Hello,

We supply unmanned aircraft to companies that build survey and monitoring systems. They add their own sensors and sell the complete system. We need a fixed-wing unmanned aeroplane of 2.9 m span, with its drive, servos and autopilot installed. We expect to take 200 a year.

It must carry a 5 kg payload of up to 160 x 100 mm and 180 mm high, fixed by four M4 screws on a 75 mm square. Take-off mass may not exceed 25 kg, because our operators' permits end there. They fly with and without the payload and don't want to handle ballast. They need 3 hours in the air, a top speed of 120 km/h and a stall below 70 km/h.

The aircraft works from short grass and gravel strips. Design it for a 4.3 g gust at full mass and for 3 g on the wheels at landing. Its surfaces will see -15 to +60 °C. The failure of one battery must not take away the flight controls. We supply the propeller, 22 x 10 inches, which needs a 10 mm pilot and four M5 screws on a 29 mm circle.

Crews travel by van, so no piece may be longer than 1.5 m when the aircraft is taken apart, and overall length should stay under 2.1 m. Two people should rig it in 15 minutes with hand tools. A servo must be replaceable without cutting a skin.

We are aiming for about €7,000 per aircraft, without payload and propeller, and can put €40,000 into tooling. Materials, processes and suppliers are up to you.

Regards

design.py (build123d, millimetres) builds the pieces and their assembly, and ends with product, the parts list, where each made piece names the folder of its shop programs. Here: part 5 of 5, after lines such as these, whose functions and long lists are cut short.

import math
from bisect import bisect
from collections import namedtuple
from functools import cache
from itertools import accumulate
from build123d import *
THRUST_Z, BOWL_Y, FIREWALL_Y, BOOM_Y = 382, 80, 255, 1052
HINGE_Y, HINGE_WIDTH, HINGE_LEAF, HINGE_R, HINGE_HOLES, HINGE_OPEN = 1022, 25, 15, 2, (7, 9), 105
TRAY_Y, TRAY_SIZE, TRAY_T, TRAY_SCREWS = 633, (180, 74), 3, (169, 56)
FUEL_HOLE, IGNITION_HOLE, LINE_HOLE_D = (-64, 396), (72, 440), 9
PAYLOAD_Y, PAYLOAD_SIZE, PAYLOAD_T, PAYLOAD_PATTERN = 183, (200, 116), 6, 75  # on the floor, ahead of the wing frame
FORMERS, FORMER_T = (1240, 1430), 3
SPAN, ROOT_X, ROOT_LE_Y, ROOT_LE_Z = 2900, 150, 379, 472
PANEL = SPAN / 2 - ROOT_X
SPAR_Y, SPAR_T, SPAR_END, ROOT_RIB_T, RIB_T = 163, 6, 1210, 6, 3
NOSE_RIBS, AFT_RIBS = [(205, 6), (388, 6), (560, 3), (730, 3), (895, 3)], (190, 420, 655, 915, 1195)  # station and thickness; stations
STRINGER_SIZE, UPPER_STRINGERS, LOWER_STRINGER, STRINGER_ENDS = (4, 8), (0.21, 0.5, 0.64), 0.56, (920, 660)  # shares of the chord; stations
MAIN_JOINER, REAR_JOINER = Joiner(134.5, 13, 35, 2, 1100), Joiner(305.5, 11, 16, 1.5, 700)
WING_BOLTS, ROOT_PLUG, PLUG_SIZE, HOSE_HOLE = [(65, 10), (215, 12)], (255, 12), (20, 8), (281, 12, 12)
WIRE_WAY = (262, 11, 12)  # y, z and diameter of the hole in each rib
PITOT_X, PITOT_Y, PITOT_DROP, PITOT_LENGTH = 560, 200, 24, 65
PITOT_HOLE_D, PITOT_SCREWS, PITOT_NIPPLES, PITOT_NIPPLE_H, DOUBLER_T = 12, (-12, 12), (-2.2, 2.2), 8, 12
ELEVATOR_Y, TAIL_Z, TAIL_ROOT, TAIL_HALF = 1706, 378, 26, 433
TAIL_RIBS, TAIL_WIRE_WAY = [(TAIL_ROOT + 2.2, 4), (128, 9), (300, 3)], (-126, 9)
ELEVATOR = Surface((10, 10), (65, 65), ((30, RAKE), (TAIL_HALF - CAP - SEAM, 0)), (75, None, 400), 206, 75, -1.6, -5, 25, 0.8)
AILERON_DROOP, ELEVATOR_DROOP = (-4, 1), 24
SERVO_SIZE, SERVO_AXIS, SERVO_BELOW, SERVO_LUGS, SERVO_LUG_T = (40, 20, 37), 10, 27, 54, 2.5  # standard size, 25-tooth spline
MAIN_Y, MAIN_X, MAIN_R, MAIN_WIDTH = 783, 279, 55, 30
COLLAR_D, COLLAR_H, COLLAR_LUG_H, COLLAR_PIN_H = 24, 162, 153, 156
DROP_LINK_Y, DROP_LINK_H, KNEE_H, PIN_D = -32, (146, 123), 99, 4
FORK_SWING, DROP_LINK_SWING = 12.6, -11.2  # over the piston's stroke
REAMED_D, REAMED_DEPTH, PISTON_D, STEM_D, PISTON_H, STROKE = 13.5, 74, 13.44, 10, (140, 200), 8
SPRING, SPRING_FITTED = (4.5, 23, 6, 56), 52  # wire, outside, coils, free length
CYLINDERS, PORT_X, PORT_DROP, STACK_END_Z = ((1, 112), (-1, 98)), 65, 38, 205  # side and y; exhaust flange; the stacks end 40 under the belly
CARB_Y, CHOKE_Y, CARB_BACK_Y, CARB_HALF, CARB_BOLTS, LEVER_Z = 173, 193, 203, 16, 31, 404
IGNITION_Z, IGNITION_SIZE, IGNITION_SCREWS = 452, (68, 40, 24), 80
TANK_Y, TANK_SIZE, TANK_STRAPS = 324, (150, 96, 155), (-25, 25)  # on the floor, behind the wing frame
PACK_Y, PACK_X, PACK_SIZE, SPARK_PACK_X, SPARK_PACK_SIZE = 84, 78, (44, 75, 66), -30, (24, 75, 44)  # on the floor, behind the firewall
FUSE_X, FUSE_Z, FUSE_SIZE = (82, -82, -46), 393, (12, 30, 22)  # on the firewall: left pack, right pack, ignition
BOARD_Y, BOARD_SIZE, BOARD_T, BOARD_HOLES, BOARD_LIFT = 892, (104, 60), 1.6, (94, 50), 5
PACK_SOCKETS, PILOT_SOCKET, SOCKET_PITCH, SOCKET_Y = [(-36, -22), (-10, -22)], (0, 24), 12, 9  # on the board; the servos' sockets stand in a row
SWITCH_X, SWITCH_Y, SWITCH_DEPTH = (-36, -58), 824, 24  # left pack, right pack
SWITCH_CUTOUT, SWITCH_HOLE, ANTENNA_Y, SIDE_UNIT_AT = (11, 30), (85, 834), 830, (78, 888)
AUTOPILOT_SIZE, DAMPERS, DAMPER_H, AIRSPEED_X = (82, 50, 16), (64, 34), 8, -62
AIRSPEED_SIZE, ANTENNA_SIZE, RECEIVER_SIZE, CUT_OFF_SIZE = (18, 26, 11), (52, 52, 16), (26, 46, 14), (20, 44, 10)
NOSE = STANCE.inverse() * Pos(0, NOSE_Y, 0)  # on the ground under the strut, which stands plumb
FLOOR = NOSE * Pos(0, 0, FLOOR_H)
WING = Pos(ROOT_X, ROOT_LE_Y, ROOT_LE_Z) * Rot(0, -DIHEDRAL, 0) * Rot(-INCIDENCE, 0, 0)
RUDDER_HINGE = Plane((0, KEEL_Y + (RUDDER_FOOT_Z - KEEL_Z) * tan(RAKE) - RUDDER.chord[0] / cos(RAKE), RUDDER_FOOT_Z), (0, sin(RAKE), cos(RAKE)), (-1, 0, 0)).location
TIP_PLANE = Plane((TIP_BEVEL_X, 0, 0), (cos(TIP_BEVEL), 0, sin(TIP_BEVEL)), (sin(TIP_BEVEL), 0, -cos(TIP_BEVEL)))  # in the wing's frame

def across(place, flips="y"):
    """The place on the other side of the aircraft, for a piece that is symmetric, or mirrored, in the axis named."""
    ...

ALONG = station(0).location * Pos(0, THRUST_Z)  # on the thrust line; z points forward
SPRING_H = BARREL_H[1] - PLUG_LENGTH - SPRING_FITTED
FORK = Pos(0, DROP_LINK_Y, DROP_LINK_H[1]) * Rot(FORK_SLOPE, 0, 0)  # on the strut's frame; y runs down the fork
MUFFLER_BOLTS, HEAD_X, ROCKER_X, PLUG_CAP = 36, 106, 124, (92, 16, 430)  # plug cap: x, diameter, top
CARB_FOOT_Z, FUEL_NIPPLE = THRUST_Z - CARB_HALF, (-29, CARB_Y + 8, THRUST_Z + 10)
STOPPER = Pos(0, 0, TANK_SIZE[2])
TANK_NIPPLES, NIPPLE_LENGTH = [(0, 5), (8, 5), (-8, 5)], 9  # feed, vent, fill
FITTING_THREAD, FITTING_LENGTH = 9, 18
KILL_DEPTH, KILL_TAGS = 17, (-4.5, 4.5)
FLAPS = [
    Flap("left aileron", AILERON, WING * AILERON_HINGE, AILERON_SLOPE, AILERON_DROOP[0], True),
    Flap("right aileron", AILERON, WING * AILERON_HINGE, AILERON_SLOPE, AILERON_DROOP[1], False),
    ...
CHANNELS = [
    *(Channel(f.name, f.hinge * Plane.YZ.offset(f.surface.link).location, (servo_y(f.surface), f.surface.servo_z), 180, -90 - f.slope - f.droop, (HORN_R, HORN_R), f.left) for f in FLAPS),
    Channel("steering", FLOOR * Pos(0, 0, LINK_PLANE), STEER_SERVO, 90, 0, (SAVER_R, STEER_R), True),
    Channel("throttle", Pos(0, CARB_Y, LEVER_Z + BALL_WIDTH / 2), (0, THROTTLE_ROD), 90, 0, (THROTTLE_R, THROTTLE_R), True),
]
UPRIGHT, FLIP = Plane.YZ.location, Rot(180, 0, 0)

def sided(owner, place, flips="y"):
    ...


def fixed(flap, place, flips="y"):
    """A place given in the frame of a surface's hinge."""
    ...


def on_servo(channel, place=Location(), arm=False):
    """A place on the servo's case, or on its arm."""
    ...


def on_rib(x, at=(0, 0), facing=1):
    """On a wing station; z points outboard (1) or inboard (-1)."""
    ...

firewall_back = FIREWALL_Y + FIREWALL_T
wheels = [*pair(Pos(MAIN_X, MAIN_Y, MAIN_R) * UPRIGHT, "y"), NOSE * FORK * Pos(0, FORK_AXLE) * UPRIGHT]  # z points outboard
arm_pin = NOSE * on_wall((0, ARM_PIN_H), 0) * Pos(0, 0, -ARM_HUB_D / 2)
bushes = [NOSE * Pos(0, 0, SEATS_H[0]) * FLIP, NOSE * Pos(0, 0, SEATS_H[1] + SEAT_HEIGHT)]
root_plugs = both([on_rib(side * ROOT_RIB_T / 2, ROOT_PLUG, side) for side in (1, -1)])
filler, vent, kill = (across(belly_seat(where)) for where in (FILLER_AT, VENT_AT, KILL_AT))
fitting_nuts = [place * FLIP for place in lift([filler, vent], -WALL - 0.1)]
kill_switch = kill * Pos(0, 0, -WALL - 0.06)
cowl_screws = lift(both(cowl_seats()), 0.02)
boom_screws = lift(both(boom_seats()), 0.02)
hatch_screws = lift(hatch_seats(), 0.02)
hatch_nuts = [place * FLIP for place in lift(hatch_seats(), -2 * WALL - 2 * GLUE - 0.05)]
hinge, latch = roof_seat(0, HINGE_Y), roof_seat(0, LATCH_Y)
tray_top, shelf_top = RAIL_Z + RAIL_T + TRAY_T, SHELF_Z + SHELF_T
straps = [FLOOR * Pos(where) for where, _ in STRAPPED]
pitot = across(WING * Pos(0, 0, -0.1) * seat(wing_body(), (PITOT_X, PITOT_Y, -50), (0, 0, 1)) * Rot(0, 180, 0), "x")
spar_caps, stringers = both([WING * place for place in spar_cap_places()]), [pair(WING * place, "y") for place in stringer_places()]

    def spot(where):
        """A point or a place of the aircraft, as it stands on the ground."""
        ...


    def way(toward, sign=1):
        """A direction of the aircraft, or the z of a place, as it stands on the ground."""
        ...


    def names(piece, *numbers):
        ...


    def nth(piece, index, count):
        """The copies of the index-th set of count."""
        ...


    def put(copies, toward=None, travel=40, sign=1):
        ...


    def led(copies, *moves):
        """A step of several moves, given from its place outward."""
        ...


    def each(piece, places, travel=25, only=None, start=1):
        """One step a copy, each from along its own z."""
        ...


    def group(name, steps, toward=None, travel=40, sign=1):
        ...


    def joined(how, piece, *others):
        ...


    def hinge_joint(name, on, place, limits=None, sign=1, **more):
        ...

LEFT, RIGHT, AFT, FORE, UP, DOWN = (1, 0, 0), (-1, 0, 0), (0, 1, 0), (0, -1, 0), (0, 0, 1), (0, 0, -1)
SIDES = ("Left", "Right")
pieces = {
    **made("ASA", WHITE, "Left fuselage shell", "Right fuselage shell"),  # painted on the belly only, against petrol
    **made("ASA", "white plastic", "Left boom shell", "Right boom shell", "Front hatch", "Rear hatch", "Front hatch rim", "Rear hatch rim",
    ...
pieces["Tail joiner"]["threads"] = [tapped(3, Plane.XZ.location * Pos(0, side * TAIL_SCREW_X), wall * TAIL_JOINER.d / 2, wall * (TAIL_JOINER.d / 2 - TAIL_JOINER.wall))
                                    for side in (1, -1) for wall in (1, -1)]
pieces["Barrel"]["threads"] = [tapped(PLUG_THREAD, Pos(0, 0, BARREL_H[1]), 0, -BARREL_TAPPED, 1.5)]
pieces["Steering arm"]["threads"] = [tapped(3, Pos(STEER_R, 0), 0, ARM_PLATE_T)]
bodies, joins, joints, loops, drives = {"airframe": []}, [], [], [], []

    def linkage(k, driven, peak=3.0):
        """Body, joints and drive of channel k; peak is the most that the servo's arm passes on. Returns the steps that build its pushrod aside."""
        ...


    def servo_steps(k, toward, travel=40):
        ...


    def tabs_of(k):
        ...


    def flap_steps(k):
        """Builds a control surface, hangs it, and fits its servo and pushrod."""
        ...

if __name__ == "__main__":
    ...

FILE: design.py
    # ------------------------------------------------------------ wings and tailplane
    def wing_steps(k):
        n, f, side = k + 1, FLAPS[k], SIDES[k]
        upper, lower, spar, rear, root = f"{side} upper wing skin-1", f"{side} lower wing skin-1", f"Main spar-{n}", f"Rear spar-{n}", f"Root rib-{n}"
        noses, afts = [f"Nose rib {i + 1}-{n}" for i in range(len(NOSE_RIBS))], [f"Aft rib {i + 1}-{n}" for i in range(len(AFT_RIBS))]
        coves, frame, tip = [f"Inner cove rib-{n}", f"Outer cove rib-{n}"], f"{side} aileron servo frame-1", f"Wing tip plate-{n}"
        out, aft, up, straight = sided(f, on_rib(0)), sided(f, WING * Rot(-90, 0, 0)), sided(f, WING), (LEFT, RIGHT)[k]
        caps, edges = nth("Spar cap", k, 2), [f"{side} wing nose strip-1", f"Wing wedge-{n}"]
        for half, cap, strips, end in zip((upper, lower), caps, (nth("Upper stringer", k, 3), [f"Lower stringer-{n}"]), STRINGER_ENDS):
            joins.extend(joined("glue", half, cap, *strips, *edges, rear, root, tip, *noses, *afts, *coves) + joined("glue", cap, spar, *noses, *afts))
            for strip in strips:
                ribs = zip(noses, (x for x, _ in NOSE_RIBS)) if strip == f"Upper stringer-{3 * k + 1}" else zip(afts, AFT_RIBS)
                joins.extend(joined("glue", strip, *(rib for rib, x in ribs if x < end)))
        joins.extend(joined("glue", spar, root, *noses, *afts) + joined("glue", rear, root, *afts, *coves, *tabs_of(k)) + joined("glue", lower, upper, frame)
                     + joined("glue", f"Main wing sleeve-{n}", root, *noses[:2], f"Main sleeve plug-{n}") + joined("glue", f"Rear wing sleeve-{n}", root, afts[0], f"Rear sleeve plug-{n}")
                     + joined("press", root, *nth("Tee nut M6", k, 2)) + [[root, f"Root plug-{2 * k + 1}", "glue"]])
        skeleton = [put(spar), put(noses, aft, 10, -1), put(afts, aft, 10), put(rear, aft, 10), put(coves + tabs_of(k), fixed(f, Rot(-90, 0, 0)), 12),
                    *each("Spar cap", spar_caps, 12, (2 * k, 2 * k + 1)), *each("Upper stringer", [row[k] for row in stringers[:3]], 12, start=3 * k + 1), put(f"Lower stringer-{n}", stringers[3][k], 12),
                    *group(f"{side} root rib", [put(root), put([*nth("Tee nut M6", k, 2), f"Root plug-{2 * k + 1}"], out, 10)], out, 10, -1),
                    put([f"Main wing sleeve-{n}", f"Rear wing sleeve-{n}"], straight, 410, -1), put([f"Main sleeve plug-{n}", f"Rear sleeve plug-{n}"], straight, 8)]
        inside = [frame, *edges, *["Pitot doubler-1"] * k]
        panel = [put(lower), put(inside, up, 25), *group(f"{side} wing skeleton", skeleton, up, 50), put(upper, up, 60), put(tip, sided(f, WING * TIP_PLANE.location), 5), *flap_steps(k)]
        if k:  # the hoses' ends are drawn out through the skin and pushed onto the pitot
            joins.append([lower, "Pitot doubler-1", "glue"])
            panel += [put("Pitot tube-1", pitot, 12, -1), put(nth("Pitot screw", 0, 2), pitot, 18, -1)]
        return [*group(f"{side} wing", panel, straight, 410), led(nth("Wing bolt", k, 2), Plane(out).z_dir * -80, (0, 0, 100))]

    def tail_steps(k):
        n, f, side = k + 1, FLAPS[k + 2], SIDES[k]
        upper, lower, spar, pipe = f"{side} upper tail skin-1", f"{side} lower tail skin-1", f"Tail spar-{n}", f"Tail sleeve-{n}"
        ribs, frame, tip, out = [f"Tail rib {i}-{n}" for i in (1, 2, 3)], f"{side} elevator servo frame-1", f"Tail tip plate-{n}", (LEFT, RIGHT)[k]
        for half in (upper, lower):
            joins.extend(joined("glue", half, spar, tip, f"Tail nose strip-{n}", *ribs))
        joins.extend(joined("glue", spar, *ribs, *tabs_of(k + 2)) + joined("glue", pipe, *ribs[:2]) + joined("glue", lower, upper, frame))
        skeleton = [put(spar), put(ribs, FORE, 8), put(tabs_of(k + 2), AFT, 12), put(pipe, out, 115, -1)]
        half = [put(lower), put([frame, f"Tail nose strip-{n}"], UP, 15), *group(f"{side} tail skeleton", skeleton, UP, 20), put(upper, UP, 20), put(tip, out, 5), *flap_steps(k + 2)]
        return [*group(f"{side} tailplane", half, out, 120), put(f"Tail screw-{n}", DOWN, 22)]

    # ------------------------------------------------------------ boom
    booms, formers = ["Left boom shell-1", "Right boom shell-1"], ["Boom collar-1", "Front former-1", "Rear former-1", "Stern post-1"]
    boom_strips = ["Spine strip-1", "Keel strip-1"]
    for half, stub in zip(booms, ("Left tail stub-1", "Right tail stub-1")):
        joins += joined("glue", half, *formers, *boom_strips, "Fin post-1", "Fin top plate-1", stub) + joined("glue", stub, "Boom sleeve-1", "Tail pin-1")
    joins += joined("glue", booms[0], booms[1], "Rudder servo frame-1") + joined("glue", "Fin post-1", *tabs_of(4))
    boom_steps = [put(booms[0]), put(boom_strips, RIGHT, 100), put(["Rudder servo frame-1", *formers], RIGHT, 100),
                  *group("fin post", [put("Fin post-1"), put(tabs_of(4), RUDDER_HINGE * Rot(-90, 0, 0), 12)], RIGHT, 30), put(booms[1], RIGHT, 110), put("Fin top plate-1", UP, 5),
                  put("Left tail stub-1", LEFT, 20), put("Right tail stub-1", RIGHT, 20), put(["Boom sleeve-1", "Tail pin-1"], LEFT, 80), *flap_steps(4)]

    # ------------------------------------------------------------ fuselage
    shells, rims = ["Left fuselage shell-1", "Right fuselage shell-1"], ["Front hatch rim-1", "Rear hatch rim-1"]
    frames = ["Firewall-1", "Wing frame-1", "Gear frame-1", "Bay frame-1", "Shelf frame-1"]
    belly_strips = ["Front belly strip-1", "Rear belly strip-1"]
    for n, half in enumerate(shells, 1):
        joins += joined("glue", half, *frames, *rims, *belly_strips, "Roof strip-1", "Boom spigot-1", f"Stub rib-{n}", "Latch body-1")
        joins += joined("glue", f"Stub rib-{n}", "Main fuselage sleeve-1", "Rear fuselage sleeve-1", f"Root plug-{2 * n}") + joined("glue", f"Tray rail-{n}", *frames[1:3])
    joins += [[*shells, "glue"], *joined("glue", "Payload floor-1", *frames[:3], "Steering servo frame-1"), *joined("glue", "Gear plate-1", *frames[2:4]), *joined("glue", "Shelf-1", *frames[3:]),
              [belly_strips[0], "Wing frame-1", "glue"], [belly_strips[0], "Window blank-1", "glue"], [belly_strips[1], "Shelf frame-1", "glue"], *joined("press", "Payload floor-1", *nth("Tee nut M6", 3, 4)),
              *joined("press", "Firewall-1", *nth("Tee nut M5", 0, 8), *nth("Tee nut M6", 2, 4)), *joined("press", "Gear plate-1", *nth("Tee nut M6", 1, 4)), *joined("press", "Shelf-1", *nth("Tee nut M3", 0, 4)),
              *joined("press", "Boom spigot-1", *nth("Boom insert", 0, 6)), *joined("glue", rims[0], *nth("Hatch nut", 0, 4))]
    along_floor = FLOOR * Rot(-90, 0, 0)
    steering_rod = linkage(5, ["Strut-1", "Strut collar-1", "Barrel-1", "Screw plug-1", "Steering arm-1", "Pivot pin-1", "Cross pin-1", "Arm pin-1", "Arm screw-8", "Nose spring-1"], peak=2.5)
    throttle_rod = linkage(6, ["Throttle lever-1", "Arm screw-9"])
    frame_steps = [put("Payload floor-1"), put("Steering servo frame-1", FLOOR, 10, -1), *servo_steps(5, FLOOR), put("Wing frame-1", along_floor, 220), put(nth("Tee nut M6", 3, 4), FLOOR, 8, -1),
                   put(names("Tray rail", 1, 2), AFT, 10), put("Gear frame-1", AFT, 10),
                   *group("firewall", [put("Firewall-1"), put(nth("Tee nut M5", 0, 8) + nth("Tee nut M6", 2, 4), AFT, 10), put(nth("Grommet", 0, 2), AFT, 14)], FORE, 12),
                   *group("gear plate", [put("Gear plate-1"), put(nth("Tee nut M6", 1, 4), UP, 10)], AFT, 10), put("Bay frame-1", AFT, 10),
                   *group("shelf", [put("Shelf-1"), put(nth("Tee nut M3", 0, 4), DOWN, 6)], AFT, 10), put("Shelf frame-1", AFT, 10),
                   steering_rod, put("@steering pushrod", along_floor, 70), put("Arm screw-6", FLOOR, 12),
                   put("Throttle servo bracket-1", AFT, 20), put(names("Mounting screw", 1, 2), AFT, 12),
                   *servo_steps(6, UP), throttle_rod, put("@throttle pushrod", AFT, 125), put("Arm screw-7", UP, 12), put(belly_strips, DOWN, 10)]
    belly_steps = [put(shells[1]), put("Filler valve-1", filler, 20), put("Tank vent-1", vent, 20), *each("Fitting nut", fitting_nuts, 20), put("Ignition switch-1", kill, 20, -1), put("Switch nut-1", kill, 18)]
    fuselage_steps = [put(shells[0]), put("Roof strip-1", RIGHT, 20), *group("front rim", [put(rims[0]), *each("Hatch nut", hatch_nuts, 8)], RIGHT, 160), put(rims[1], RIGHT, 120), *group("frames", frame_steps, RIGHT, 160),
                      *group("spigot", [put("Boom spigot-1"), *each("Boom insert", boom_screws, 10)], RIGHT, 110), *group("right shell", belly_steps, RIGHT, 160),
                      *(step for k in (0, 1) for step in group(f"{SIDES[k]} stub rib", [put(f"Stub rib-{k + 1}"), put(f"Root plug-{2 * k + 2}", root_plugs[2 * k + 1], 10)], root_plugs[2 * k], 10)),
                      put(["Main fuselage sleeve-1", "Rear fuselage sleeve-1"], LEFT, 310), put("Window blank-1", DOWN, 20)]

    # ------------------------------------------------------------ landing gear
    def wheel_steps(k, name, on, rim, rubber):
        outers, inners = nth("Bearing outer ring", k, 2), nth("Bearing inner ring", k, 2)
        bodies[name] = [rim, rubber, *outers]
        joints.append(hinge_joint(name, on, wheels[k], sign=-1 if k == 1 else 1))
        joins.extend(joined("press", rim, rubber, *outers))
        return {"group": name, "steps": [put(rim), put([outers[0], inners[0]], wheels[k], 8), put(f"Hub spacer-{k + 1}", wheels[k], 20, -1),
                                         put([outers[1], inners[1]], wheels[k], 8, -1), put(rubber, wheels[k], 30)]}

    main_steps = [put("Main gear bow-1")]
    for k, name in enumerate(("left wheel", "right wheel")):
        main_steps += [put(f"Main spacer-{k + 1}", wheels[k], 10), wheel_steps(k, name, "airframe", f"Main hub-{k + 1}", f"Main tyre-{k + 1}"), put("@" + name, wheels[k], 20),
                       put(f"Main axle-{k + 1}", wheels[k], 55), put(f"Axle nut-{k + 1}", wheels[k], 12, -1)]
    bodies.update({"nose spring": ["Piston-1", "Plunger-1"], "drop link": ["Drop link-1"],
                   "fork": ["Fork-1", "Pivot pin-2", "Pivot pin-3", "Nose axle-1", "Dome nut-1", *nth("Washer M6", 2, 2), "Hub spacer-3", "Nose spacer-1", "Nose spacer-2", *nth("Bearing inner ring", 2, 2)]})
    joints += [hinge_joint("steering", "airframe", CHANNELS[5].plane, [-30, 30]),
               {**hinge_joint("nose spring", "steering", NOSE * Pos(0, 0, COLLAR_PIN_H), [0, STROKE]), "type": "slide"},
               hinge_joint("fork", "nose spring", NOSE * UPRIGHT * Pos(0, KNEE_H), [0, FORK_SWING]),
               hinge_joint("drop link", "steering", NOSE * UPRIGHT * Pos(DROP_LINK_Y, DROP_LINK_H[0]), [DROP_LINK_SWING, 0])]
    loops.append({"between": ["drop link", "fork"], "at": spot(NOSE * FORK), "axis": way(LEFT)})
    joins += [*joined("press", "Strut collar-1", "Pivot pin-1", "Cross pin-1"), *joined("press", "Fork-1", "Pivot pin-2", "Pivot pin-3"), ["Steering arm-1", "Arm pin-1", "press"],
              *joined("glue", "Nose bracket-1", *nth("Strut bush", 0, 2))]
    nose_steps = [put("Nose bracket-1"), *each("Strut bush", bushes, 18), put("Steering arm-1", along_floor, 45, -1), put("Barrel-1", NOSE, 110, -1), put("Strut-1", NOSE, 35, -1),
                  put("Strut collar-1", NOSE, 30, -1), put("Piston-1", NOSE, 70, -1), put("Cross pin-1", LEFT, 26),
                  put("Plunger-1", NOSE, 185), put("Arm pin-1", arm_pin, 40), put("Nose spring-1", NOSE, 70), put("Screw plug-1", NOSE, 20),
                  put("Drop link-1", NOSE, 20, -1), put("Pivot pin-1", LEFT, 18), put("Fork-1", NOSE, 25, -1), put(names("Pivot pin", 2, 3), LEFT, 18),
                  wheel_steps(2, "nose wheel", "fork", "Nose hub-1", "Nose tyre-1"), put("@nose wheel", NOSE * FORK * Rot(-90, 0, 0), 70),
                  put(names("Nose spacer", 1, 2), NOSE * FORK * Rot(-90, 0, 0), 70),
                  put("Washer M6-5", LEFT, 5), put("Nose axle-1", LEFT, 60), put("Washer M6-6", RIGHT, 10), put("Dome nut-1", RIGHT, 12)]
    gear_steps = [*group("main gear", main_steps, DOWN, 40), put(nth("Washer M6", 0, 4), DOWN, 5), put(nth("Gear bolt", 0, 4), DOWN, 25),
                  *group("nose gear", nose_steps, along_floor, 30, -1), put(nth("Washer M5", 0, 4), FORE, 5), put(nth("Block bolt", 0, 4), FORE, 25), put("Arm screw-8", FLOOR, 12)]

    # ------------------------------------------------------------ engine and cowl
    bodies.update({"crankshaft": ["Crankshaft-1"], "choke": ["Choke spindle-1", "Choke rod-1", "Choke screw-1"]})
    joints += [hinge_joint("throttle", "airframe", CHANNELS[6].plane, [-37.5, 37.5]), hinge_joint("crankshaft", "airframe", ALONG),
               hinge_joint("choke", "airframe", Pos(0, CHOKE_Y, THRUST_Z), [0, 90], -1, holds_by=["Carburettor-1", "Choke spindle-1"])]
    drives.append({"joint": "crankshaft", "by": ["Engine-1", "Crankshaft-1"], "rated": 5.7, "peak": 6.5, "speed": 45000, "brake": False})
    lips = ["Left inlet lip-1", "Right inlet lip-1"]
    cowl_steps = [put("Lower cowl-1"), put("Cowl hoop-1", UP, 110), *group("bowl", [put("Nose bowl-1"), put(lips, AFT, 80)], FORE, 12)]
    joins += joined("glue", "Cowl hoop-1", "Lower cowl-1", "Nose bowl-1") + joined("glue", "Nose bowl-1", *lips)
    for k, side in enumerate(("Left", "Right")):
        rail = f"{side} cowl rail-1"
        joins += [["Lower cowl-1", rail, "glue"], *joined("press", rail, *nth("Cowl insert", k, 3), *nth("Foot insert", k, 2))]
        cowl_steps += group(f"{side} rail", [put(rail), *each("Cowl insert", cowl_screws, 8, range(3 * k, 3 * k + 3)), put(nth("Foot insert", k, 2), UP, 8)], (RIGHT, LEFT)[k], 30)
    engine_steps = [*group("engine", [put(["Engine-1", "Crankshaft-1"]), put(["Carburettor-1", "Throttle lever-1", "Choke spindle-1"], AFT, 10), put(names("Carburettor screw", 1, 2), AFT, 65),
                                      put("Choke rod-1", DOWN, 16), put("Choke screw-1", RIGHT, 8),
                                      put(names("Muffler", 1, 2), DOWN, 10), put(nth("Muffler screw", 0, 4), DOWN, 45), put(nth("Engine standoff", 0, 4), AFT, 50)], FORE, 40),
                    put(nth("Engine bolt", 0, 4), FORE, 125), put("Arm screw-9", UP, 12), put("Ignition unit-1", FORE, 20), put(names("Mounting screw", 3, 4), FORE, 12),
                    put(nth("Cowl lug", 0, 2), FORE, 20), put(nth("Washer M5", 1, 4), FORE, 5), put(nth("Block bolt", 1, 4), FORE, 25),
                    *group("cowl", cowl_steps, FORE, 280), put(nth("Foot washer", 0, 4), UP, 5), put(nth("Foot screw", 0, 4), UP, 15),
                    put("Top cowl-1", UP, 120), *each("Cowl screw", cowl_screws, 10)]

    # ------------------------------------------------------------ equipment and hatches
    def lowered(copies, *moves):
        """Down through the front hatch, then along the floor; the moves are given from its place outward."""
        return {"put": copies, "path": [[round(v, 3) for v in move] for move in (*moves, (0, 0, 260))]}

    loose_units, fuse_names = ["Satellite antenna-1", "Receiver-1", "Ignition cut-off-1"], ["Pack fuse-1", "Pack fuse-2", "Ignition fuse-1"]
    strapped = [("Tank strap-1", "Fuel tank-1"), ("Tank strap-2", "Fuel tank-1"), ("Battery strap-1", "Servo battery-1"), ("Battery strap-2", "Servo battery-2"), ("Ignition battery strap-1", "Ignition battery-1")]
    for band, unit in strapped:  # each strap runs under the floor, and is bonded to it there
        joins += [[band, unit, "tie"], [band, "Payload floor-1", "glue"]]

    joins += [*joined("glue", "Firewall-1", *fuse_names), *joined("glue", "Avionics tray-1", "Airspeed sensor-1", *nth("Damper", 0, 4)), *joined("glue", "Autopilot-1", *nth("Damper", 0, 4)),
              *joined("glue", "Shelf-1", *loose_units), *joined("snap", "Shelf-1", *nth("Switch", 0, 2)), ["Rear hatch-1", "Keeper-1", "glue"]]
    equipment_steps = [lowered(fuse_names, (0, 125, 0)), lowered([*names("Servo battery", 1, 2), "Ignition battery-1"], (0, 120, 0)), lowered(["Fuel tank-1"], (0, 44, 0)),
                       *group("avionics", [put("Avionics tray-1"), put(["Airspeed sensor-1", *nth("Damper", 0, 4)], UP, 10), put("Autopilot-1", UP, 10)], UP, 130),
                       put(names("Mounting screw", 5, 6, 7, 8), UP, 12), led("Payload plate-1", Plane(along_floor).z_dir * 22, (0, 0, 260)), put(nth("Payload bolt", 0, 4), FLOOR, 20),
                       *({"put": [band], "in_place": "wound"} for band, _ in strapped), put(nth("Switch", 0, 2), UP, 28),
                       *(led(unit, (0, 0, 20), (inward, 0, 0), (0, 0, 120)) for unit, inward in zip(loose_units, (1, 50, -50))),
                       put(nth("Board spacer", 0, 4), UP, 10), put("Power board-1", UP, 120), put(nth("Board screw", 0, 4), UP, 15)]
    bodies.update({"rear hatch": ["Rear hatch-1", "Keeper-1", "Moving hinge leaf-1", *nth("Leaf screw", 0, 2), *nth("Hinge nut", 0, 2)], "latch": ["Latch cam-1"]})
    joints += [hinge_joint("latch", "airframe", latch, [0, 90], holds_by=["Latch body-1", "Latch cam-1"]),
               hinge_joint("rear hatch", "airframe", hinge * Pos(0, 0, HINGE_R + 0.05) * UPRIGHT, [0, HINGE_OPEN], -1, after={"latch": 90}, holds_by="hand")]
    hatch_steps = [*group("rear hatch", [put("Rear hatch-1"), put("Keeper-1", latch, 10, -1), put(["Fixed hinge leaf-1", "Moving hinge leaf-1"], hinge, 10),
                                         put(nth("Leaf screw", 0, 2), hinge, 12), put(nth("Hinge nut", 0, 2), hinge, 8, -1)], hinge, 40),
                   put(nth("Hinge screw", 0, 2), hinge, 12), led(nth("Hinge nut", 1, 2), Plane(hinge).z_dir * -60, (0, 120, 0)),
                   {**led(["Latch body-1", "Latch cam-1"], Plane(latch).z_dir * -7, (0, -55, 0), (0, 0, 80)), "turn": {"at": spot(latch), "axis": way(latch), "angle": 90}}]

    order = [*fuselage_steps, *gear_steps, *engine_steps, *equipment_steps, *hatch_steps,
             *group("boom", boom_steps, AFT, 40), *each("Boom screw", boom_screws, 12), put("Tail joiner-1", LEFT, 170), *tail_steps(0), *tail_steps(1),
             put(["Main joiner-1", "Rear joiner-1"], LEFT, 720), *wing_steps(0), *wing_steps(1), put("Front hatch-1", UP, 40), *each("Hatch screw", hatch_screws, 12)]

    # ------------------------------------------------------------ leads and hoses
    # Flight rail: 7.4 V, 4 A in flight, 17.5 A with all servos stalled. Two 2S 15 Ah packs, either of which lasts a tankful, each through its own 15 A fuse, its own 20 A switch
    #   (Switch-1, Switch-2) and 16 AWG twin lead to J1 and J2 of the power board, where a pair of 20 A Schottky diodes for each pack joins them.
    # The seven servos: 2.5 A at stall, each with its own driver and potentiometer, and no brake. Three-core 22 AWG leads from J3 to J9, each behind a 3 A resettable fuse;
    #   the aileron leads part at the root plugs.
    # Autopilot: 7.4 V, 0.8 A with its 5 V rail (1.1 A on flat packs), from J10 behind a 2 A fuse; that ten-core lead also brings back the seven pulses. Its 5 V rail (0.5 A) feeds satellite antenna, receiver and
    #   airspeed sensor, a lead each.
    # Ignition rail: 7.4 V, 0.8 A from the 2S 5 Ah pack, which outlasts a tankful, through a 3 A fuse, the ignition switch and the cut-off in series, to the ignition unit; from there two plug leads and
    #   the Hall sensor's lead.
    # Stop: the ignition switch, outside on the belly, or the receiver through the cut-off's lead, stops the engine; Switch-1 and Switch-2 together cut all servos.
    # Fuel: the tank is filled from outside, through the belly. Its vent loops over the tank and leaves the belly 500 behind the exhaust stacks.
    # Each twin lead is drawn as one strand into and out of its fuse and switch; only its plus core ends there, and the minus core runs past
    # The XT30 plug at each pack and the extension plugs at each servo and at the boom's joint are not drawn
    # The couplings at which the pitot's two hoses part at the wing's root are not drawn
    def run(d, finish, *points):
        """A lead through points of the aircraft. A point is x, y, z, or that with the way on, or a place whose z is the way on."""
        marks = [(p.position, Plane(p).z_dir) if isinstance(p, Location) else (Vector(p[:3]), Vector(p[3]) if len(p) > 3 else None) for p in points]
        ways = [ahead or (here - marks[k - 1][0]).normalized() + (marks[k + 1][0] - here).normalized() for k, (here, ahead) in enumerate(marks)]
        return {"d": d, "finish": finish, "through": [["airframe", spot(here), way(ahead.normalized())] for (here, _), ahead in zip(marks, ways)]}

    def board_socket(at, toward):
        return at[0], BOARD_Y + at[1], shelf_top + BOARD_LIFT + BOARD_T, toward

    def servo_socket(slot):
        """The lead comes down into a socket of the row; 0 is the middle one."""
        return board_socket((slot * SOCKET_PITCH, SOCKET_Y), DOWN)

    def from_foot(k):
        return on_servo(CHANNELS[k], Pos(-4, 0, -SERVO_BELOW) * FLIP)

    def from_end(k):
        return on_servo(CHANNELS[k], Pos(SERVO_SIZE[0] - SERVO_AXIS, 0, 4 - SERVO_BELOW) * Rot(0, 90, 0))

    def switch_tag(k, side, toward):
        return SWITCH_X[k], SWITCH_Y + side * 5, shelf_top - SWITCH_DEPTH, toward

    def kill_tag(k):
        return kill_switch * Pos(0, KILL_TAGS[k], -KILL_DEPTH) * (FLIP if k else Location())

    def pack_top(place, size):
        return place * Pos(0, 12 - size[1] / 2, size[2])

    def fuse_end(k, end):
        return FUSE_X[k], firewall_back + 9, FUSE_Z + end * FUSE_SIZE[1] / 2, UP

    def nipple(k):
        return FLOOR * Pos(0, TANK_Y) * STOPPER * Pos(*TANK_NIPPLES[k], NIPPLE_LENGTH)

    def through_wall(hole, toward):
        return [(hole[0], y, hole[1], toward) for y in (FIREWALL_Y - 2, firewall_back + 2)[::toward[1]]]

    SERVO_LEAD, POWER_LEAD, SIGNAL_LEAD, FUEL_LINE = (3.6, "#b8501e rubber"), (4, "#c0281e rubber"), (2.4, "black rubber"), (5, "#d8c33a rubber")
    pilot_z, pilot_back, unit_front = tray_top + DAMPER_H + AUTOPILOT_SIZE[2] / 2, TRAY_Y + AUTOPILOT_SIZE[1] / 2, FIREWALL_Y - IGNITION_SIZE[2]
    receiver, cut_off = (-SIDE_UNIT_AT[0], SIDE_UNIT_AT[1]), SIDE_UNIT_AT
    cables = []
    for k, side in enumerate((1, -1)):
        f, inboard = FLAPS[k], (-side, 0, 0)
        in_wing = [sided(f, on_rib(x, WIRE_WAY[:2], -1)) for x in AFT_RIBS[2::-1]]
        boom_run = [(side * 6, FORMERS[1], 349, FORE), (side * 6, FORMERS[0], 349, FORE), (side * 10, BOOM_Y, 365), (side * SOCKET_PITCH, 950, 402)]
        cables += [
            run(*SERVO_LEAD, from_foot(k), *in_wing, sided(f, on_rib(ROOT_RIB_T + 6, ROOT_PLUG, -1))),
            run(*SERVO_LEAD, sided(f, on_rib(-ROOT_RIB_T - 6, ROOT_PLUG, -1)), (side * 112, 650, 455), (side * 101, 697, 441, AFT), (side * 66, 783, 432), (side * 38, 878, 416), servo_socket(side * 3)),
            run(*SERVO_LEAD, from_end(k + 2), *((side * x, ELEVATOR_Y + TAIL_WIRE_WAY[0], TAIL_Z, inboard) for x in (140, 22)), (side * 4, 1557, 375, FORE), *boom_run, servo_socket(side)),
            run(*POWER_LEAD, pack_top(straps[2 + k], PACK_SIZE), fuse_end(k, -1)),
            run(*POWER_LEAD, fuse_end(k, 1), (side * 88, 292, 426), (side * 104, 330, 408), (side * 110, 400, 382), (side * 108, 492, 378, AFT), (side * 107, 697, 350, AFT),
                *([(70, 760, 338), (10, 796, 322), (-24, 814, 326)], [(-80, 783, 324), (-61, 803, 326)])[k], switch_tag(k, -1, UP)),
            run(*POWER_LEAD, switch_tag(k, 1, DOWN), *([(-58, 840, 323), (-SWITCH_HOLE[0], 841, 358, UP), (-SWITCH_HOLE[0] + 2, 843, 385), (-58, 860, 409)],
                                                       [(-72, 828, 335), (-SWITCH_HOLE[0] - 1, 827, 350, UP), (-SWITCH_HOLE[0] - 1, 827, 385, UP), (-40, 848, 416)])[k],
                board_socket(PACK_SOCKETS[k], DOWN)),
            run(5, "grey plastic", (side * 14, unit_front, IGNITION_Z, FORE), (side * 62, 180, 444), (side * PLUG_CAP[0], CYLINDERS[k][1] + PLUG_CAP[1] / 2, PLUG_CAP[2] - 5, FORE)),
            run(3.6, "clear", pitot * Pos(0, PITOT_NIPPLES[k], PITOT_NIPPLE_H),
                *(across(on_rib(x, (y + 5 * k, z), -1)) for x, y, z in ((PITOT_X - 30, PITOT_Y, 13), (AFT_RIBS[1], 208, 13), (AFT_RIBS[0], 212, 20))),
                *(across(on_rib(x, (HOSE_HOLE[0] + 4 * k - 2, HOSE_HOLE[1]), -1)) for x in (20, -12)), (-85, 643 + 6 * k, 466), (AIRSPEED_X, TRAY_Y + 6 * k - 3, tray_top + AIRSPEED_SIZE[2], DOWN)),
        ]
    cables += [
        run(*SERVO_LEAD, from_foot(4), (0, 1540, 385), (0, FORMERS[1], 356, FORE), (0, FORMERS[0], 356, FORE), (0, BOOM_Y, 372), (-4, 950, 412), (-6, 916, 412), servo_socket(0)),
        run(*SERVO_LEAD, from_end(5), (48, 372, 261), (50, 440, 262), (45, 492, 264, AFT), (45, 600, 274), (45, 652, 302), (45, 697, 345), (50, 783, 396), (26, 875, 408), servo_socket(2)),
        run(*SERVO_LEAD, from_end(6), (-22, 335, 366), (-90, 338, 366), (-117, 390, 367), (-117, 492, 367, AFT), (-107, 697, 362, AFT), (-50, 783, 398), (-29, 845, 425), (-25, 888, 414), servo_socket(-2)),
        run(4.5, "black rubber", (0, pilot_back, pilot_z, AFT), (0, 783, 430), (6, 895, 426), board_socket(PILOT_SOCKET, DOWN)),
        run(*SIGNAL_LEAD, (14, pilot_back, pilot_z, AFT), (14, 740, 410), (0, 783, 392), (0, ANTENNA_Y - ANTENNA_SIZE[1] / 2, shelf_top + 6, AFT)),
        run(*SIGNAL_LEAD, (-24, pilot_back, pilot_z, AFT), (-72, 783, 412), (-71, 842, 386), (receiver[0] + 6, receiver[1] - RECEIVER_SIZE[1] / 2, shelf_top + 7, AFT)),
        run(*SIGNAL_LEAD, (AIRSPEED_X, TRAY_Y + AIRSPEED_SIZE[1] / 2, tray_top + 5, AFT), (-62, 668, 417), (-48, 682, 422), (-34, pilot_back, pilot_z, FORE)),
        run(*SIGNAL_LEAD, (receiver[0], receiver[1] + RECEIVER_SIZE[1] / 2, shelf_top + 7, AFT), (-66, 936, 392), (0, 944, 393, LEFT), (66, 936, 392),
            (cut_off[0], cut_off[1] + CUT_OFF_SIZE[1] / 2, shelf_top + 5, FORE)),
        run(*POWER_LEAD, pack_top(straps[4], SPARK_PACK_SIZE), fuse_end(2, -1)),
        run(*POWER_LEAD, fuse_end(2, 1), (-54, 290, 438), (-96, 330, 450), (-119, 400, 432), (-119, 492, 429, AFT), (-110, 697, 430, AFT), (-96, 742, 378), (-62, 783, 340), (-48, 800, 312), (-48, 842, 312), kill_tag(0)),
        run(*POWER_LEAD, kill_tag(1), (-28, 872, 318), (40, 845, 326), (72, 830, 338), (SWITCH_HOLE[0] + 1, 828, 357, UP), (85, 836, 374), (cut_off[0] + 4, cut_off[1] - CUT_OFF_SIZE[1] / 2, shelf_top + 6, AFT)),
        run(*POWER_LEAD, (cut_off[0] - 5, cut_off[1] - CUT_OFF_SIZE[1] / 2, shelf_top + 5, FORE), (72, 835, 390), (82, 783, 418), (109, 697, 432, FORE), (112, 492, 435, FORE), (110, 370, 438),
            *through_wall(IGNITION_HOLE, FORE), (66, 222, 440), (46, 208, 440), (27, unit_front, IGNITION_Z - 12, AFT)),
        run(*SIGNAL_LEAD, (0, unit_front, IGNITION_Z - 6, FORE), (0, 150, 440), (0, 54, 432), (0, 33, THRUST_Z + 22, DOWN)),
        run(*FUEL_LINE, nipple(0), (-26, 543, 500), (-76, 548, 490), (-100, 538, 454), (-106, 492, 441, FORE), (-106, 390, 440), (-70, 312, 408), *through_wall(FUEL_HOLE, FORE), (-61, 212, 394), (*FUEL_NIPPLE, LEFT)),
        run(*FUEL_LINE, nipple(1), (-20, 556, 508), (-94, 606, 470), (-126, 612, 420), (-122, 622, 366), (-66, 664, 326), vent * Pos(0, 0, -FITTING_LENGTH)),
        run(*FUEL_LINE, nipple(2), (-34, 552, 487), (-96, 570, 460), (-126, 584, 418), (-122, 600, 362), (-66, 636, 324), filler * Pos(0, 0, -FITTING_LENGTH)),
    ]

    product = {
        "name": "Fixed-wing UAV airframe, 2.9 m",
        "yearly": 200,
        "pieces": pieces,
        "bodies": bodies,
        "joins": joins,
        "joints": joints,
        "loops": loops,
        "stops": [{"joint": joint, "at": at_, "between": ["Piston-1", "Cross pin-1"]} for joint, end in (("nose spring", STROKE), ("fork", FORK_SWING), ("drop link", DROP_LINK_SWING)) for at_ in (0, end)]
        + [{"joint": "choke", "at": at_, "between": ["Choke spindle-1", "Carburettor-1"]} for at_ in (0, 90)]
        + [{"joint": "latch", "at": at_, "between": ["Latch cam-1", "Latch body-1"]} for at_ in (0, 90)]
        + [{"joint": "rear hatch", "at": 0, "between": ["Rear hatch-1", "Rear hatch rim-1"]}, {"joint": "rear hatch", "at": HINGE_OPEN, "between": ["Moving hinge leaf-1", "Fixed hinge leaf-1"]}],
        "springs": [{"copy": "Nose spring-1", "from": ["steering", spot(NOSE * Pos(0, 0, SPRING_H + SPRING_FITTED))], "to": ["nose spring", spot(NOSE * Pos(0, 0, SPRING_H))]}],
        "drives": drives,
        "tools": [{"on": "Payload plate-1", "at": spot(FLOOR * Pos(0, PAYLOAD_Y, 75)), "payload_kg": 5}],
        "rolls": {"along": [0, -1, 0], "wheels": [["left wheel", "Main tyre-1"], ["right wheel", "Main tyre-2"], ["nose wheel", "Nose tyre-1"]]},
        "carries": [{"on": ["Payload plate-1"], "newtons": 50}],
        "cables": cables,
        "order": order,
        "show": [
            {"move": {"left aileron": AILERON_DROOP[0] + 20, "right aileron": AILERON_DROOP[1] - 20, "rudder": 25, "steering": 30}, "seconds": 1},
            {"move": {"left aileron": AILERON_DROOP[0] - 20, "right aileron": AILERON_DROOP[1] + 20, "rudder": -25, "steering": -30}, "seconds": 1.2},
            {"move": {"left aileron": AILERON_DROOP[0], "right aileron": AILERON_DROOP[1], "rudder": 0, "steering": 0, "left elevator": ELEVATOR_DROOP - ELEVATOR.throw, "right elevator": ELEVATOR_DROOP - ELEVATOR.throw,
                      "throttle": -37.5, "crankshaft": 720}, "seconds": 1},
            {"move": {"throttle": 37.5, "crankshaft": 3600, "roll": 900, "left elevator": ELEVATOR_DROOP + ELEVATOR.throw, "right elevator": ELEVATOR_DROOP + ELEVATOR.throw}, "seconds": 3},
        ],
        # The loads are hinge moments at 120 km/h, the side force on the nose tyre at which the aircraft would tip, a gust of 4.3 g at 25 kg on a wing, and 3 g on the wheels.
        "spec": {"size": [SPAN, 1875, None], "grams": 17000, "volts": 7.4,
                 "flows": [{"of": "air", "bar": 0, "in": spot(vent * Pos(0, 0, 11)), "out": spot(vent * Pos(0, 0, 1 - FITTING_LENGTH)), "bore": 2.5}],  # the tank's vent
                 "loads": [{"joint": "left aileron", "newton_metres": 1}, {"joint": "left elevator", "newton_metres": 0.6}, {"joint": "rudder", "newton_metres": 0.5}, {"joint": "steering", "newton_metres": 2.5},
                           {"on": "Main spar-1", "newtons": 460, "way": list(UP), "at": spot(WING * Pos(0.45 * PANEL, SPAR_Y, MAIN_JOINER.z))},
                           {"on": "Main tyre-1", "newtons": 370, "way": list(UP), "at": [MAIN_X, MAIN_Y, 0]},
                           {"on": "Nose tyre-1", "newtons": 430, "way": list(UP), "at": [*spot(wheels[2])[:2], 0]}]},
    }
